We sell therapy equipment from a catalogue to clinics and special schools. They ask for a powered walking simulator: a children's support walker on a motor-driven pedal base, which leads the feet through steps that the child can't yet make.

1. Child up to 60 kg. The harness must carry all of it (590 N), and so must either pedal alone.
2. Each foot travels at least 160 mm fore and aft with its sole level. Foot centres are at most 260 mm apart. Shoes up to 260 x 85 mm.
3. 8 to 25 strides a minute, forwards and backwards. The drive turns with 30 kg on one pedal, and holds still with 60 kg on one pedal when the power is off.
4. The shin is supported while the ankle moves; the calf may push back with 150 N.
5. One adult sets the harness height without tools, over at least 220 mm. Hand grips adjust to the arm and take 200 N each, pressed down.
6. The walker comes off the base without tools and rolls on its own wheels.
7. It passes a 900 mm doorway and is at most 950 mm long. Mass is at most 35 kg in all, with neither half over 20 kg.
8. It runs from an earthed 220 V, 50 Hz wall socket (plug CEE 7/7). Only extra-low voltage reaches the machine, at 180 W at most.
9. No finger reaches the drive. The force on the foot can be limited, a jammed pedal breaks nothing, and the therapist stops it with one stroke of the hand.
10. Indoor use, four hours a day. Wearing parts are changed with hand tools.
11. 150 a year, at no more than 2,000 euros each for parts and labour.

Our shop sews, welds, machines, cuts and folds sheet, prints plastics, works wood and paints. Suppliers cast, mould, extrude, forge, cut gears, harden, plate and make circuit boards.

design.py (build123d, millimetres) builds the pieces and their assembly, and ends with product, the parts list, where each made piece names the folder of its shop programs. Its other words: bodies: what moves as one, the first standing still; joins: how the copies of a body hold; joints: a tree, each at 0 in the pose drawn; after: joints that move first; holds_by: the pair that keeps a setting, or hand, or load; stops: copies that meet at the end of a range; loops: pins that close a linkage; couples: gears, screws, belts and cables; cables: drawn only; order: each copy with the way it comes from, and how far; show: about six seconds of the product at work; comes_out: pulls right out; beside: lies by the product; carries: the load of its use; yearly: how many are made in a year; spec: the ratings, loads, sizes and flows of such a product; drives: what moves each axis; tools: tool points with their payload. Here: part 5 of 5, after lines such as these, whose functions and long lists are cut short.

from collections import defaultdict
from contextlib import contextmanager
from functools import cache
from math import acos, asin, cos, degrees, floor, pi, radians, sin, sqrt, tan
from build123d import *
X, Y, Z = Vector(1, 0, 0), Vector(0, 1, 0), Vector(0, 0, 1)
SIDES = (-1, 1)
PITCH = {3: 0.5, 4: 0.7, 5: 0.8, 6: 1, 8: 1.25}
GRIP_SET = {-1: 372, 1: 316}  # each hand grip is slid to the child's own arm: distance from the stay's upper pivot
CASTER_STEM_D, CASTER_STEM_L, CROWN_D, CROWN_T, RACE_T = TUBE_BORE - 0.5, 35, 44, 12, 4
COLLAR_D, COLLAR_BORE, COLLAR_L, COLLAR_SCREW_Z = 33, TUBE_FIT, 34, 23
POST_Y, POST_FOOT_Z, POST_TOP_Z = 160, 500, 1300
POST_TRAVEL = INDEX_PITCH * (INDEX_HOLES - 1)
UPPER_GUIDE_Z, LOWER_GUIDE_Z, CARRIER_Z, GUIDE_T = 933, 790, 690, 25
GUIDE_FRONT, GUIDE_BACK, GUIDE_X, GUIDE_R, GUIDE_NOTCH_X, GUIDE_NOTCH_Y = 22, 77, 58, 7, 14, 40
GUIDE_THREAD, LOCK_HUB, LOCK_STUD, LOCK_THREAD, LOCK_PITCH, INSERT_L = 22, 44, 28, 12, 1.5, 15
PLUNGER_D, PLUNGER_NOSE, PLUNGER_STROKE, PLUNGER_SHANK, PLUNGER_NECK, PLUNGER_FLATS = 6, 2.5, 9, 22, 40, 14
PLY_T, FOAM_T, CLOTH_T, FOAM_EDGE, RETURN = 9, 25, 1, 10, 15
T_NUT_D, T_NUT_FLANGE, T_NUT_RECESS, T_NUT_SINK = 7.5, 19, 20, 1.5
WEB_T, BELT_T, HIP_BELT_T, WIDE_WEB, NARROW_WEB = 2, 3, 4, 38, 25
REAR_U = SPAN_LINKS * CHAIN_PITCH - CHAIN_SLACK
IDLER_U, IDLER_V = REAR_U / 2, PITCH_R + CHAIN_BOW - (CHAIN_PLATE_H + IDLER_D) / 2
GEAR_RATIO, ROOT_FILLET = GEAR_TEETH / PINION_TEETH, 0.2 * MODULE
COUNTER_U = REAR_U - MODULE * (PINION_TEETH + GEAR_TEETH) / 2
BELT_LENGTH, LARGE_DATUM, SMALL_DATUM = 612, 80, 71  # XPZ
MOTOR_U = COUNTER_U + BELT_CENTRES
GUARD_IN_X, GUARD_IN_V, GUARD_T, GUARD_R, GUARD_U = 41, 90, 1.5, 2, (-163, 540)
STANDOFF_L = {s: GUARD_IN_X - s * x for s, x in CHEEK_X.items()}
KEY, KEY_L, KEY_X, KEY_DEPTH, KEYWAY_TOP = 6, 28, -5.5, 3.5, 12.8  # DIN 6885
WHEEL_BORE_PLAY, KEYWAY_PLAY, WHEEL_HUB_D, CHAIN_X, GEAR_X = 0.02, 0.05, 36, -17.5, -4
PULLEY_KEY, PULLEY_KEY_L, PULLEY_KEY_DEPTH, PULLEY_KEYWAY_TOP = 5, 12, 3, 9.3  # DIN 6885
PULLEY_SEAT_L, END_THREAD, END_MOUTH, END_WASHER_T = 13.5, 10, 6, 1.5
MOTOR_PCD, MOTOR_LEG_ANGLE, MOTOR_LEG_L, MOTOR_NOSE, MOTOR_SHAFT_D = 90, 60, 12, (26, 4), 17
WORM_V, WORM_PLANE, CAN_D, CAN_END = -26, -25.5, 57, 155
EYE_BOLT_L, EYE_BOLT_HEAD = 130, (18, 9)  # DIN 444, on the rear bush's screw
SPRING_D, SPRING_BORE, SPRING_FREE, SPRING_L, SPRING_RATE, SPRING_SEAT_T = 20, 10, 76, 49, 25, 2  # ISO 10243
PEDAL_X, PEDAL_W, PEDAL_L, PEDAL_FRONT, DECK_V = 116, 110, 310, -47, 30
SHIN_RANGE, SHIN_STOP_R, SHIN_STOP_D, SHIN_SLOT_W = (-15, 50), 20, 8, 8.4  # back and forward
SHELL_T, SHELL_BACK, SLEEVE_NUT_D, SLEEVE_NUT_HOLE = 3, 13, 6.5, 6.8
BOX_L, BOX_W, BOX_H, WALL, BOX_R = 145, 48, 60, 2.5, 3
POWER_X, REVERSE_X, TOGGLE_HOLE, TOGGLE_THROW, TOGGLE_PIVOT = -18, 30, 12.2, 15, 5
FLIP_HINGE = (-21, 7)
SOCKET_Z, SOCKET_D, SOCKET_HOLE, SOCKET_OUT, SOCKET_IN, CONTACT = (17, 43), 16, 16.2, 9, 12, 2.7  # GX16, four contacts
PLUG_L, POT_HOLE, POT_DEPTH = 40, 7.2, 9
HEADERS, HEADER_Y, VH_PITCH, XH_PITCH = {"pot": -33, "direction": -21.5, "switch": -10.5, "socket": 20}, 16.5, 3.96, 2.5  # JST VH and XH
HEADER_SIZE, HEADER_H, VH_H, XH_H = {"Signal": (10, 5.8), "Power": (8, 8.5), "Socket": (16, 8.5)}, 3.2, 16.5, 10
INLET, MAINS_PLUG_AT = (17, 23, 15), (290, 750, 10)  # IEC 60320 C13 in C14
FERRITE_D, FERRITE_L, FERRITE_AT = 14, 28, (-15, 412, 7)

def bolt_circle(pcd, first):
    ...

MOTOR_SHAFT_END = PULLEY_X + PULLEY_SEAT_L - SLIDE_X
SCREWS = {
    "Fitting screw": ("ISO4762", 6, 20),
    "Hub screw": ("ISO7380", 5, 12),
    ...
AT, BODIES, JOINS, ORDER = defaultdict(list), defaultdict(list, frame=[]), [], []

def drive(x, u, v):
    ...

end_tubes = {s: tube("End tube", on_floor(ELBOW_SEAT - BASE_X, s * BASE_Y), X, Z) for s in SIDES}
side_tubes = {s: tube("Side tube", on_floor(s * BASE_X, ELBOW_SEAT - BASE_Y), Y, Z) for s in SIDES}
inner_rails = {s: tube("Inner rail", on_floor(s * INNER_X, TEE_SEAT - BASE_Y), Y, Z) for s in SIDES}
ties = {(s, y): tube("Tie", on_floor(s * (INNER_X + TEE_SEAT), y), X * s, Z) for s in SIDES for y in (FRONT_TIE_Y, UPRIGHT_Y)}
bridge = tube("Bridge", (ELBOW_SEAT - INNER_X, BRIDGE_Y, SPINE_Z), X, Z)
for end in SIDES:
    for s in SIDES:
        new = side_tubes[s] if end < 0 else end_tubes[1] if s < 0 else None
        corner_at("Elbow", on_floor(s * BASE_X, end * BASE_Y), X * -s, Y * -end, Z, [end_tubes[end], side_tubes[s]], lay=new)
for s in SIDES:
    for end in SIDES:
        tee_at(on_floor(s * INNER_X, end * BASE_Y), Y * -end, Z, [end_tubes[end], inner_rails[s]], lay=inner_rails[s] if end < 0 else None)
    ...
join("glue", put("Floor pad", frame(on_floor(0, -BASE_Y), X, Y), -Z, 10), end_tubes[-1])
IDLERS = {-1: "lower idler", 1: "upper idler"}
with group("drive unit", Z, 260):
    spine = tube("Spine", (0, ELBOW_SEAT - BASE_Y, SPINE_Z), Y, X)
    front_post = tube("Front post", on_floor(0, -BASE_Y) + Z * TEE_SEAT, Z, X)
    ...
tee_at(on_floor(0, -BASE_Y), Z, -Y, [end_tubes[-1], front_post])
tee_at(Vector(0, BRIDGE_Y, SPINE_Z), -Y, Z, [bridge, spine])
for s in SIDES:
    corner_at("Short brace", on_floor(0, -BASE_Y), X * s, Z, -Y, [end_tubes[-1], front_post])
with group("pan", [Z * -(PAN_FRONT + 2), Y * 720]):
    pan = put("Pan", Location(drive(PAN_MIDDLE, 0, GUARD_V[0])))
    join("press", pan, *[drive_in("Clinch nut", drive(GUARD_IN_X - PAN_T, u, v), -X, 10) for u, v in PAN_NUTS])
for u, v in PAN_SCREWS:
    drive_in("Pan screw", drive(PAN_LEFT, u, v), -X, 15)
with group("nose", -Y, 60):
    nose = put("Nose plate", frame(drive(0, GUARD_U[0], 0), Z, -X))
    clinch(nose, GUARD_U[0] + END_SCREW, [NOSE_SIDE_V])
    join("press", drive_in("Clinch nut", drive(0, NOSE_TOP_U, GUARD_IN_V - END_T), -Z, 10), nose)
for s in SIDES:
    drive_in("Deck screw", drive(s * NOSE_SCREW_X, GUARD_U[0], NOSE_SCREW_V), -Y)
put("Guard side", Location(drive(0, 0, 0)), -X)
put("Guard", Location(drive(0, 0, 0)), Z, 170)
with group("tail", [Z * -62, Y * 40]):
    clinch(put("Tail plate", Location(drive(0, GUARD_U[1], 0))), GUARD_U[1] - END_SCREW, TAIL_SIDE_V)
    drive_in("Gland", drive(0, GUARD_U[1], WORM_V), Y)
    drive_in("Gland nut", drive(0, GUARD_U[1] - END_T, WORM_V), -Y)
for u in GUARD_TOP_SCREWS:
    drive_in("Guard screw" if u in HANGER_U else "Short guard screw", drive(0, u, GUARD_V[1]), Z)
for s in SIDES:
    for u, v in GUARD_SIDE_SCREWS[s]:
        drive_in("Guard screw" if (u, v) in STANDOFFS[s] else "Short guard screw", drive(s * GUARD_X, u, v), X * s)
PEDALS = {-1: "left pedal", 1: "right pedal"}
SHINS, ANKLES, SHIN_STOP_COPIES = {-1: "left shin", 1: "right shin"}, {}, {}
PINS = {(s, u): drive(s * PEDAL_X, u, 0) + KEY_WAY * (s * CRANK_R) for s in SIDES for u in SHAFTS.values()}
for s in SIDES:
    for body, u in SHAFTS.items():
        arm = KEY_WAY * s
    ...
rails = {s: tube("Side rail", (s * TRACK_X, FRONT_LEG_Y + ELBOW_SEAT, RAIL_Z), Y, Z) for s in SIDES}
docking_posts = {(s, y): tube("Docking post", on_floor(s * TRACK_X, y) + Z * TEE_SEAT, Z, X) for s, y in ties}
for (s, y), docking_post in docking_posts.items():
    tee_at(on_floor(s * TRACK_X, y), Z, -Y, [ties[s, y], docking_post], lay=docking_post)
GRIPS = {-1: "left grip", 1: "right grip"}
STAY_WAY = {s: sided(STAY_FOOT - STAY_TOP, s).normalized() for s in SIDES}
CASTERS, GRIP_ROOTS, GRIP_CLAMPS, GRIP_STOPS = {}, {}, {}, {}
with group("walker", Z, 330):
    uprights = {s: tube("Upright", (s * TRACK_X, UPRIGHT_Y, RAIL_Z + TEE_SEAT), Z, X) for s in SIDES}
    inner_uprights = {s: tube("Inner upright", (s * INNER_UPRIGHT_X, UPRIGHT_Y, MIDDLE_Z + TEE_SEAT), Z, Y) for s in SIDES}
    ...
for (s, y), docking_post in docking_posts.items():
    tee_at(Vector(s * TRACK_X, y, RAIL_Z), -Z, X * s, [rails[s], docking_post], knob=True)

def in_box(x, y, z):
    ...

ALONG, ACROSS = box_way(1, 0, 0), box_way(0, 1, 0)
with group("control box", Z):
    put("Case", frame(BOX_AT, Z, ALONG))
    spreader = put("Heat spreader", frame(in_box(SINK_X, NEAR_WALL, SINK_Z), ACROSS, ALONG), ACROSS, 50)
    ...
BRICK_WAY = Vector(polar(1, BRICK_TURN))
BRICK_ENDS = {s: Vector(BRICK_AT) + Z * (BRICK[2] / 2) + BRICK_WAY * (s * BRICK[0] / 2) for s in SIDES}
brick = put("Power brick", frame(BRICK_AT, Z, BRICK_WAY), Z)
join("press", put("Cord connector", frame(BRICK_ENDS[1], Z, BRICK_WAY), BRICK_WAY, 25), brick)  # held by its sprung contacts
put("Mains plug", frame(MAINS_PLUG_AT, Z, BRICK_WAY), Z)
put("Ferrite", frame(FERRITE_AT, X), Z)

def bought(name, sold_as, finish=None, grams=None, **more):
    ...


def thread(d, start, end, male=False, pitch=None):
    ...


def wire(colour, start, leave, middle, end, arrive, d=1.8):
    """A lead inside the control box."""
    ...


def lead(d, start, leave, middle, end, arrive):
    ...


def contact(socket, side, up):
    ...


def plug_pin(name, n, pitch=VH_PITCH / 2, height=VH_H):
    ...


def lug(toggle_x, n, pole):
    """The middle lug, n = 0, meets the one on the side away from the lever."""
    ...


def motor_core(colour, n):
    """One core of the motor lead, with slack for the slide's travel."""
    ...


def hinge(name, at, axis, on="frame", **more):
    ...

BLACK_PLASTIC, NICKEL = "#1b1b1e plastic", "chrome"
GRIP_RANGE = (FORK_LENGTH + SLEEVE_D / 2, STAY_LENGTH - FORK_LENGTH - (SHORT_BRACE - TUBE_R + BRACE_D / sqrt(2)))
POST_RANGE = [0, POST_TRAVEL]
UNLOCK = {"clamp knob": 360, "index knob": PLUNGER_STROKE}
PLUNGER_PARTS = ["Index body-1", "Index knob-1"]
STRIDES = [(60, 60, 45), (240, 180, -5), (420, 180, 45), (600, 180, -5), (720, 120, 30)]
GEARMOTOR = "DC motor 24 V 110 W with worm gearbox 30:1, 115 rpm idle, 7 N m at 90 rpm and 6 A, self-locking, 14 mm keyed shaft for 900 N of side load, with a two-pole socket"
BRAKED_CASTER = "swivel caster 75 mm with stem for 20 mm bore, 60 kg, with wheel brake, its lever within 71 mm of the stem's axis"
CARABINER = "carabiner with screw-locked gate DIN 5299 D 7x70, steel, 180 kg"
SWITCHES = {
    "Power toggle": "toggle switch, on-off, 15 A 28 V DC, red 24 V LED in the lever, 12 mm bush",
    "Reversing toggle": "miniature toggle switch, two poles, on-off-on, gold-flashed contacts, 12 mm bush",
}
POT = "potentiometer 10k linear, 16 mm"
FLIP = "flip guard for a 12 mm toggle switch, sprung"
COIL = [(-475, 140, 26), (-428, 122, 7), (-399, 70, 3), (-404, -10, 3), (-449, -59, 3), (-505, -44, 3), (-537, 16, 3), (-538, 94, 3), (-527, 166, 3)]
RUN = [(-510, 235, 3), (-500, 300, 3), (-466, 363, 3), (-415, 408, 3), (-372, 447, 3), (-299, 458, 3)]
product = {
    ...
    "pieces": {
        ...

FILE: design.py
        **bought("Braked caster stem", BRAKED_CASTER, "zinc steel", 110, threads=[thread(6, (CASTER_STEM_D / 2, 0, COLLAR_SCREW_Z), (-CASTER_STEM_D / 2, 0, COLLAR_SCREW_Z))]),
        **bought("Braked caster fork", BRAKED_CASTER, "zinc steel", 170),
        **bought("Braked caster wheel", BRAKED_CASTER, "#6f8e95 plastic", 85),
        **bought("T-nut", "pronged T-nut DIN 1624 M6", "zinc steel", 4, threads=[thread(6, (0, 0, 1.2), (0, 0, T_NUT_SINK + 0.5 - PLY_T))]),
        **bought("Post eye", "long-shank rotating eye bolt M8x40, 300 kg in any direction", "zinc steel", 65, threads=[thread(8, (0, 0, 0), (0, 0, -40), True)]),
        **bought("Back eye", "square eye plate 60 x 48, four holes, 300 kg", "steel", 120, material="stainless steel 316"),
        **bought("Headrest spacer", "steel spacer 10x6.4x24", "zinc steel", 9),
        **bought("Eye spacer", "steel spacer 12x8.4x24", "zinc steel", 11),
        **bought("Carabiner", CARABINER, "zinc steel", 32),
        **bought("Carabiner gate", CARABINER, "zinc steel", 12),
        **bought("Buckle", "side-release buckle for 38 mm webbing, with a ladder lock at each end", "#2c2c30 plastic", 16),
        **bought("Belt buckle", "heavy side-release buckle for 38 mm webbing, with a ladder lock at each end", "#2c2c30 plastic", 16),
        **bought("Small buckle", "side-release buckle for 25 mm webbing, with a ladder lock at each end", BLACK_PLASTIC, 7),
        **bought("Adjuster", "ladder lock for 38 mm webbing", "#2c2c30 plastic", 9),
        **bought("Gearmotor", GEARMOTOR, "aluminium", 1560, threads=[thread(6, (x, y, 0), (x, y, -14)) for x, y in bolt_circle(MOTOR_PCD, MOTOR_LEG_ANGLE)]),
        **bought("Gearmotor shaft", GEARMOTOR, "steel", 80, threads=[thread(5, (0, 0, MOTOR_SHAFT_END), (0, 0, MOTOR_SHAFT_END - END_THREAD))]),
        **bought("Motor plug", "keyed latching plug, 2 poles, 15 A", BLACK_PLASTIC, 3),
        **bought("V-belt", f"wedge belt XPZ {BELT_LENGTH}", "black rubber", 40, material="rubber EPDM"),
        **bought("Chain", "roller chain 06B-1, 64 links, with a connecting link", "blackened steel", 250),
        **bought("Shaft key", f"parallel key DIN 6885 A {KEY}x{KEY}x{KEY_L}", "steel", 7.5),
        **bought("Pulley key", f"parallel key DIN 6885 A {PULLEY_KEY}x{PULLEY_KEY}x{PULLEY_KEY_L}", "steel", 2.1),
        **bought("Shim ring", "shim ring DIN 988 14x20x1.2", "steel", 1.5),
        **bought("Pulley washer", "penny washer 5.3x20x1.5", "zinc steel", 3.4),
        **bought("Eye bolt", f"eye bolt DIN 444 LB M8x{EYE_BOLT_L}, threaded to the eye", "zinc steel", 54, threads=[thread(8, (0, 0, -EYE_BOLT_HEAD[0]), (0, 0, -EYE_BOLT_L), True)]),
        **bought("Belt spring", f"die spring ISO 10243, medium load, {SPRING_D}x{SPRING_BORE}, free length {SPRING_FREE}, {SPRING_RATE} N/mm", "blue paint", 50, material="spring steel"),
        **bought("Spring seat", "large washer ISO 7093 M8", "zinc steel", 6),
        **bought("Idler screw", "flanged button head screw ISO 7380-2 M6x12", "zinc steel", 4.5, threads=[thread(6, (0, 0, 0), (0, 0, -12), True)]),
        **bought("Bearer spacer", "aluminium spacer 15x6.4x20", "aluminium", 8),
        **bought("Shin stop", "steel spacer 8x5.3x7", "zinc steel", 1.5),
        **bought("Bearing inner ring", "BEARING 6203"),
        **bought("Bearing outer ring", "BEARING 6203"),
        **bought("Small bearing inner ring", "BEARING 6002"),
        **bought("Small bearing outer ring", "BEARING 6002"),
        **bought("Bush", "flanged bush of oiled sintered bronze 12x16x12, flange 20x2", "bronze", 9, material="sintered bronze"),
        **bought("E-clip", "DIN6799 9"),
        **bought("Standoff", f"STANDOFF M5x{STANDOFF_L[-1]}"),
        **bought("Long standoff", f"STANDOFF M5x{STANDOFF_L[1]}"),
        **bought("Gland", "GLAND M12", BLACK_PLASTIC),
        **bought("Gland nut", "ISO4035 M12x1.5"),
        **bought("Eye nut", "ISO7040 M8"),
        **bought("Clinch nut", "CLINCH M5"),
        **bought("Slide nut", "ISO7040 M8"),
        **bought("Hanger nut", "ISO7040 M6"),
        **bought("Stop pin", "slotted spring pin ISO 8752 6x36", "blackened steel", 5, material="spring steel"),
        **bought("Large washer", "large washer ISO 7093 M6", "zinc steel", 2.8),
        **bought("Strap washer", "large washer ISO 7093 M5", "blackened steel", 1.5),
        **bought("Ankle bush", "flanged plastic plain bearing 14x16x6, flange 22x1", BLACK_PLASTIC, 0.6, material="PA66"),
        **bought("Wave washer", "wave spring washer 16.5x22x0.3, free height 2, 60 N at 1", "blackened steel", 0.4, material="spring steel"),
        **bought("Sleeve nut", "flat-head sleeve nut M5x4.5", "blackened steel", 1.6, threads=[thread(5, (0, 0, 0.5 - SHELL_T - WEB_T), (0, 0, 1.5))]),
        **{name: {"bought": f"{standard} {'' if standard == 'TAPPING' else 'M'}{d}x{length}", "finish": "zinc steel"} for name, (standard, d, length) in SCREWS.items()},
        **{k: v for name, sold_as in SWITCHES.items() for k, v in bought(name, sold_as, NICKEL, 26 if name == "Power toggle" else 12, threads=[thread(12, (0, 0, 9), (0, 0, -WALL), True, 0.75)]).items()},
        **{k: v for name, sold_as in SWITCHES.items() for k, v in bought(f"{name} lever", sold_as, NICKEL, 4).items()},
        **bought("Toggle nut", "panel nut M12x0.75", NICKEL, 1.2, threads=[thread(12, (0, 0, 0), (0, 0, 2.5), pitch=0.75)]),
        **bought("Legend plate", "legend plate for a 12 mm toggle switch", "aluminium", 1),
        **bought("Switch guard base", FLIP, "blackened steel", 6),
        **bought("Switch guard", FLIP, "#a3141a plastic", 6),
        **bought("Potentiometer", POT, "zinc steel", 6, threads=[thread(7, (0, 0, 4.5), (0, 0, -WALL), True, 0.75)]),
        **bought("Potentiometer shaft", POT, "aluminium", 2),
        **bought("Potentiometer nut", "panel nut M7x0.75", NICKEL, 0.8, threads=[thread(7, (0, 0, 0), (0, 0, 2), pitch=0.75)]),
        **bought("Speed knob", "fluted push-on knob 21 mm for a knurled 6 mm shaft", BLACK_PLASTIC, 5),
        **bought("Socket", "GX16 panel socket, 4 contacts, 7 A", NICKEL, 10, threads=[thread(SOCKET_D, (0, 0, SOCKET_OUT), (0, 0, -WALL), True, 1)]),
        **bought("Socket nut", "panel nut M16x1", NICKEL, 2.5, threads=[thread(SOCKET_D, (0, 0, 0), (0, 0, 3), pitch=1)]),
        **bought("Lead plug", "GX16 cable plug, 4 contacts, 7 A, with locking ring and cable clamp", NICKEL, 16, threads=[thread(SOCKET_D, (0, 0, 4), (0, 0, SOCKET_OUT), pitch=1)]),
        **bought("Power header", "JST VH header, 2 poles, 10 A", "white plastic", 0.6),
        **bought("Power plug", "JST VH plug, 2 poles, 10 A", "white plastic", 0.8),
        **bought("Socket header", "JST VH header, 4 poles, 10 A", "white plastic", 1.2),
        **bought("Socket plug", "JST VH plug, 4 poles, 10 A", "white plastic", 1.6),
        **bought("Signal header", "JST XH header, 3 poles", "white plastic", 0.3),
        **bought("Signal plug", "JST XH plug, 3 poles", "white plastic", 0.3),
        **bought("Power brick", "desktop power supply 220 V 50 Hz to 24 V 7.5 A, earthed, fused and current-limited", BLACK_PLASTIC, 700),
        **bought("Cord connector", "appliance connector IEC 60320 C13, moulded on the mains cord", BLACK_PLASTIC, 25),
        **bought("Mains plug", "right-angled earthed mains plug CEE 7/7, 16 A", BLACK_PLASTIC, 45),
        **bought("Ferrite", "ferrite sleeve, moulded on the supply lead", BLACK_PLASTIC, 12),
    },
    "bodies": dict(BODIES),
    "joins": JOINS,

    "joints": [
        hinge("crank", drive(0, REAR_U, 0), X),
        hinge("front crank", drive(0, 0, 0), X),
        hinge("countershaft", drive(0, COUNTER_U, 0), X),
        hinge("motor", drive(0, MOTOR_U, 0), X),
        *[hinge(IDLERS[s], drive(CHAIN_X, IDLER_U, s * IDLER_V), X) for s in SIDES],
        *[hinge(PEDALS[s], PINS[s, REAR_U], X, on="crank") for s in SIDES],
        *[hinge(SHINS[s], ANKLES[s], X, on=PEDALS[s], range=list(SHIN_RANGE), holds_by=[f"Wave washer-{k + 1}", f"Splint-{k + 1}"]) for k, s in enumerate(SIDES)],
        {"name": "clamp knob", "type": "screw", "on": "frame", "moves": "clamp knob", "at": [0, POST_Y, UPPER_GUIDE_Z], "axis": Y, "pitch": PITCH[8], "range": [0, 360 * LOCK_STUD / PITCH[8]], "comes_out": True},
        {"name": "index knob", "type": "slide", "on": "frame", "moves": "index knob", "at": [0, POST_Y + GUIDE_NOTCH_Y, LOWER_GUIDE_Z], "axis": Y, "range": [0, PLUNGER_STROKE], "holds_by": PLUNGER_PARTS},
        # The plunger springs into the next of the post's holes and carries the load; the clamp knob takes up the play
        {"name": "post", "type": "slide", "on": "frame", "moves": "post", "at": [0, POST_Y, UPPER_GUIDE_Z], "axis": Z, "range": POST_RANGE, "after": UNLOCK, "holds_by": ["Index knob-1", post]},
        *[
            {"name": GRIPS[s], "type": "slide", "on": "frame", "moves": GRIPS[s], "at": GRIP_ROOTS[s], "axis": STAY_WAY[s], "range": [end - GRIP_SET[s] for end in GRIP_RANGE], "holds_by": GRIP_CLAMPS[s]}
            for s in SIDES
        ],
        *[hinge(f"{name} fork", end, Z) for name, (end, _, _) in CASTERS.items()],
        *[hinge(f"{name} wheel", centre, axle, on=f"{name} fork") for name, (_, centre, axle) in CASTERS.items()],
        hinge("speed knob", in_box(-BOX_L / 2, 0, BOX_H / 2), ALONG, range=[0, 300], holds_by=["Potentiometer-1", "Potentiometer shaft-1"]),
        hinge("switch guard", in_box(POWER_X + FLIP_HINGE[0], 0, BOX_H + FLIP_HINGE[1]), -ACROSS, range=[0, 90], holds_by=["Switch guard base-1", "Switch guard-1"]),
        hinge("power lever", in_box(POWER_X, 0, BOX_H + TOGGLE_PIVOT), -ACROSS, range=[0, 2 * TOGGLE_THROW], after={"switch guard": 90}, holds_by=["Power toggle-1", "Power toggle lever-1"]),
        hinge("reverse lever", in_box(REVERSE_X, 0, BOX_H + TOGGLE_PIVOT), -ALONG, range=[0, 2 * TOGGLE_THROW], holds_by=["Reversing toggle-1", "Reversing toggle lever-1"]),
    ],
    "stops": [
        {"joint": "post", "at": POST_RANGE[0], "between": [stop_pins[1], "Upper guide-1"]},
        {"joint": "post", "at": POST_RANGE[1], "between": [stop_pins[0], "Lower guide-1"]},
        *[{"joint": "index knob", "at": end, "between": PLUNGER_PARTS} for end in (0, PLUNGER_STROKE)],
        *[{"joint": SHINS[s], "at": end, "between": [f"Splint-{k + 1}", stop]} for k, s in enumerate(SIDES) for end, stop in zip(SHIN_RANGE, SHIN_STOP_COPIES[s])],
        *[{"joint": GRIPS[s], "at": end - GRIP_SET[s], "between": pair} for s in SIDES for end, pair in zip(GRIP_RANGE, GRIP_STOPS[s])],
    ],
    "loops": [{"between": [PEDALS[s], "front crank"], "at": PINS[s, 0], "axis": X} for s in SIDES],
    "couples": [
        {"follows": "front crank", "drive": "crank", "ratio": 1, "between": ["Sprocket-1", "Sprocket-2"], "belt": "Chain-1"},
        *[{"follows": IDLERS[s], "drive": "crank", "between": [f"Idler-{k + 1}", "Sprocket-2"], "belt": "Chain-1"} for k, s in enumerate(SIDES)],
        {"follows": "countershaft", "drive": "crank", "ratio": -GEAR_RATIO, "between": ["Countershaft-1", "Crank gear-1"]},
        {"follows": "motor", "drive": "countershaft", "between": ["Motor pulley-1", "Crank pulley-1"], "belt": "V-belt-1"},
    ],
    # 7 N m through the 80:71 belt and the 68:17 gears, at 92% in all; the peak is what the board's highest limit, 7 A, allows. 30 kg on one pedal asks 26.5 N m.
    # The crank makes 25 rpm while the legs balance, and 20 at the rated torque.
    # The spring holds 675 N in the belt's two strands together. It slips at about 71 N m at the crank, and at 63 after 3 mm of stretch; with the current off the worm holds 60 kg on one pedal, 53 N m.
    "drives": [{"joint": "crank", "by": ["Gearmotor-1", "Gearmotor shaft-1"], "rated": 29, "peak": 34, "speed": 150, "brake": False}],
    "tools": [{"on": f"Pedal deck-{k + 1}", "at": PINS[s, 0] + Vector(0, REAR_U / 2, DECK_V), "payload_kg": 30} for k, s in enumerate(SIDES)],
    "carries": [{"on": ["Pedal deck-1", "Pedal deck-2"], "newtons": 590}],
    # Mains: 220 V 50 Hz, 0.9 A, from the earthed plug to the fused power brick; all beyond it is safety extra-low voltage.
    # 24 V rail: the brick, which limits itself to 7.5 A, by the supply lead to contacts 1 and 2 of either socket, then poles 3 and 4 of J1, the 7 A fuse, and by J2 the guarded power toggle with its lamp.
    # Stop: shutting the guard throws that toggle off, which cuts the 24 V rail ahead of the board and the motor.
    # 12 V rail: U5 on the speed board, 10 mA, for the gate drivers U3 and U4.
    # 5 V rail: U1, 15 mA, for the controller U2; the speed potentiometer and the reversing toggle come in on the three-pole headers, and carry no motor current.
    # Gearmotor, 6 A rated: the synchronous bridge Q1 to Q4, poles 1 and 2 of J1, contacts 3 and 4 of either socket, the motor lead and its plug. It has no brake or encoder.
    # A loaded pedal on its way down drives the running worm, and the brick takes no current back: U6 and Q5 switch the brake resistors R22 to R26 across the 24 V rail at 26.7 V.
    # U2 reads the motor's current at the shunt R6, its speed from the back EMF through R8 to R11, and the bridge's heat at the thermistor R12.
    # The trimmer RV2, under the well in the lid, sets the limit from 1.5 to 7 A, which is 80 to 380 N on a pedal; a new board is set to 3 A.
    # U2 starts only from the knob's zero, and ramps up and through every reversal. At any speed it latches off after 0.3 s at the limit or under half the asked speed, and at 80 deg C.
    "cables": [
        lead(6, in_box(BOX_L / 2 + PLUG_L, 0, SOCKET_Z[1]), ALONG, [*COIL, *RUN, (-220, 445, 40), (-130, 440, 92), (-45, 425, 105), drive(0, GUARD_U[1] + 60, WORM_V), drive(0, GUARD_U[1] + 22, WORM_V)], drive(0, GUARD_U[1] - 8, WORM_V), -Y),
        motor_core("yellow", 1),
        motor_core("blue", -1),
        lead(4, in_box(BOX_L / 2 + PLUG_L, 0, SOCKET_Z[0]), ALONG, [(-498, 158, 12), (-486, 178, 4), *[(x + 4, y - 4, 2) for x, y, _ in RUN], (-200, 420, 2), *[Vector(FERRITE_AT) + X * x for x in (-45, -15, 15, 45)], (112, 402, 10)], BRICK_ENDS[-1], BRICK_WAY),
        lead(6.5, BRICK_ENDS[1] + BRICK_WAY * (2 * INLET[0]), BRICK_WAY, [], Vector(MAINS_PLUG_AT), BRICK_WAY),
        *[wire("red" if up > 0 else "black", contact(1, side, up), (-1, 0, 0), [(48, side * CONTACT, BOX_H / 2 + up * CONTACT)], contact(0, side, up), (1, 0, 0)) for side in SIDES for up in SIDES],
        *[wire("red" if n > 0 else "black", plug_pin("socket", n + 2), (0, 1, 0), [(37 + n, 10, 14 + 2 * n), (47, 3, 16 + 2.7 * n)], contact(0, -1, n), (1, 0, 0)) for n in SIDES],
        *[wire("red", plug_pin("switch", n), (0, 1, 0), [(POWER_X + 3 + 4 * n, 11, 22)], lug(POWER_X, max(n, 0), 1), (0, 0, 1)) for n in SIDES],
        wire("black", lug(POWER_X, -1, 1), (0, 0, -1), [(POWER_X, 16, 26), (18, 16, 20)], plug_pin("socket", 1), (0, -1, 0), 1.2),
        *[wire("yellow" if n > 0 else "blue", plug_pin("socket", n - 2), (0, 1, 0), [(24 + 2 * n, 11, 18 + 2 * n), (46, 8, 17 + CONTACT * n)], contact(0, 1, n), (1, 0, 0)) for n in SIDES],
        *[wire("grey", plug_pin("direction", n, XH_PITCH, XH_H), (0, 1, 0), [(-16, 13 + 2 * n, 14), (8, 13 + 2 * n, 22), (REVERSE_X - 6, 5 * n, 30)], lug(REVERSE_X, n, -1), (0, 0, 1), 1.2) for n in (-1, 0, 1)],
        *[wire("white", plug_pin("pot", n, XH_PITCH, XH_H), (0, 1, 0), [(-43, 5 + 2 * n, 14)], (WALL + 4 - BOX_L / 2, 5 * n, BOX_H / 2 - 12), (-1, 0, 0), 1.2) for n in (-1, 0, 1)],
    ],
    "order": ORDER,
    "beside": ["Case-1", "Power brick-1", "Ferrite-1"],
    "show": [
        {"move": {"switch guard": 90}, "seconds": 0.3},
        {"move": {"power lever": 2 * TOGGLE_THROW, "speed knob": 300}, "seconds": 0.4},
        *[{"move": {"crank": angle, SHINS[-1]: left, SHINS[1]: 40 - left}, "seconds": turn / 150, "steady": True} for angle, turn, left in STRIDES],
        {"move": UNLOCK, "seconds": 0.4},
        {"move": {"post": POST_TRAVEL}, "seconds": 1},
        {"move": dict.fromkeys(UNLOCK, 0), "seconds": 0.3},
    ],
    "spec": {
        "grams": 27100,
        "volts": 220,
        "watts": 180,
        "loads": [{"on": "Pedal deck-2", "newtons": 590, "way": [0, 0, -1]}, {"on": "Back eye-1", "newtons": 590, "way": [0, 0, -1]}, {"joint": "crank", "newton_metres": 53}, {"on": "Calf cuff-2", "newtons": 150, "way": [0, 1, 0]}],
    },
}
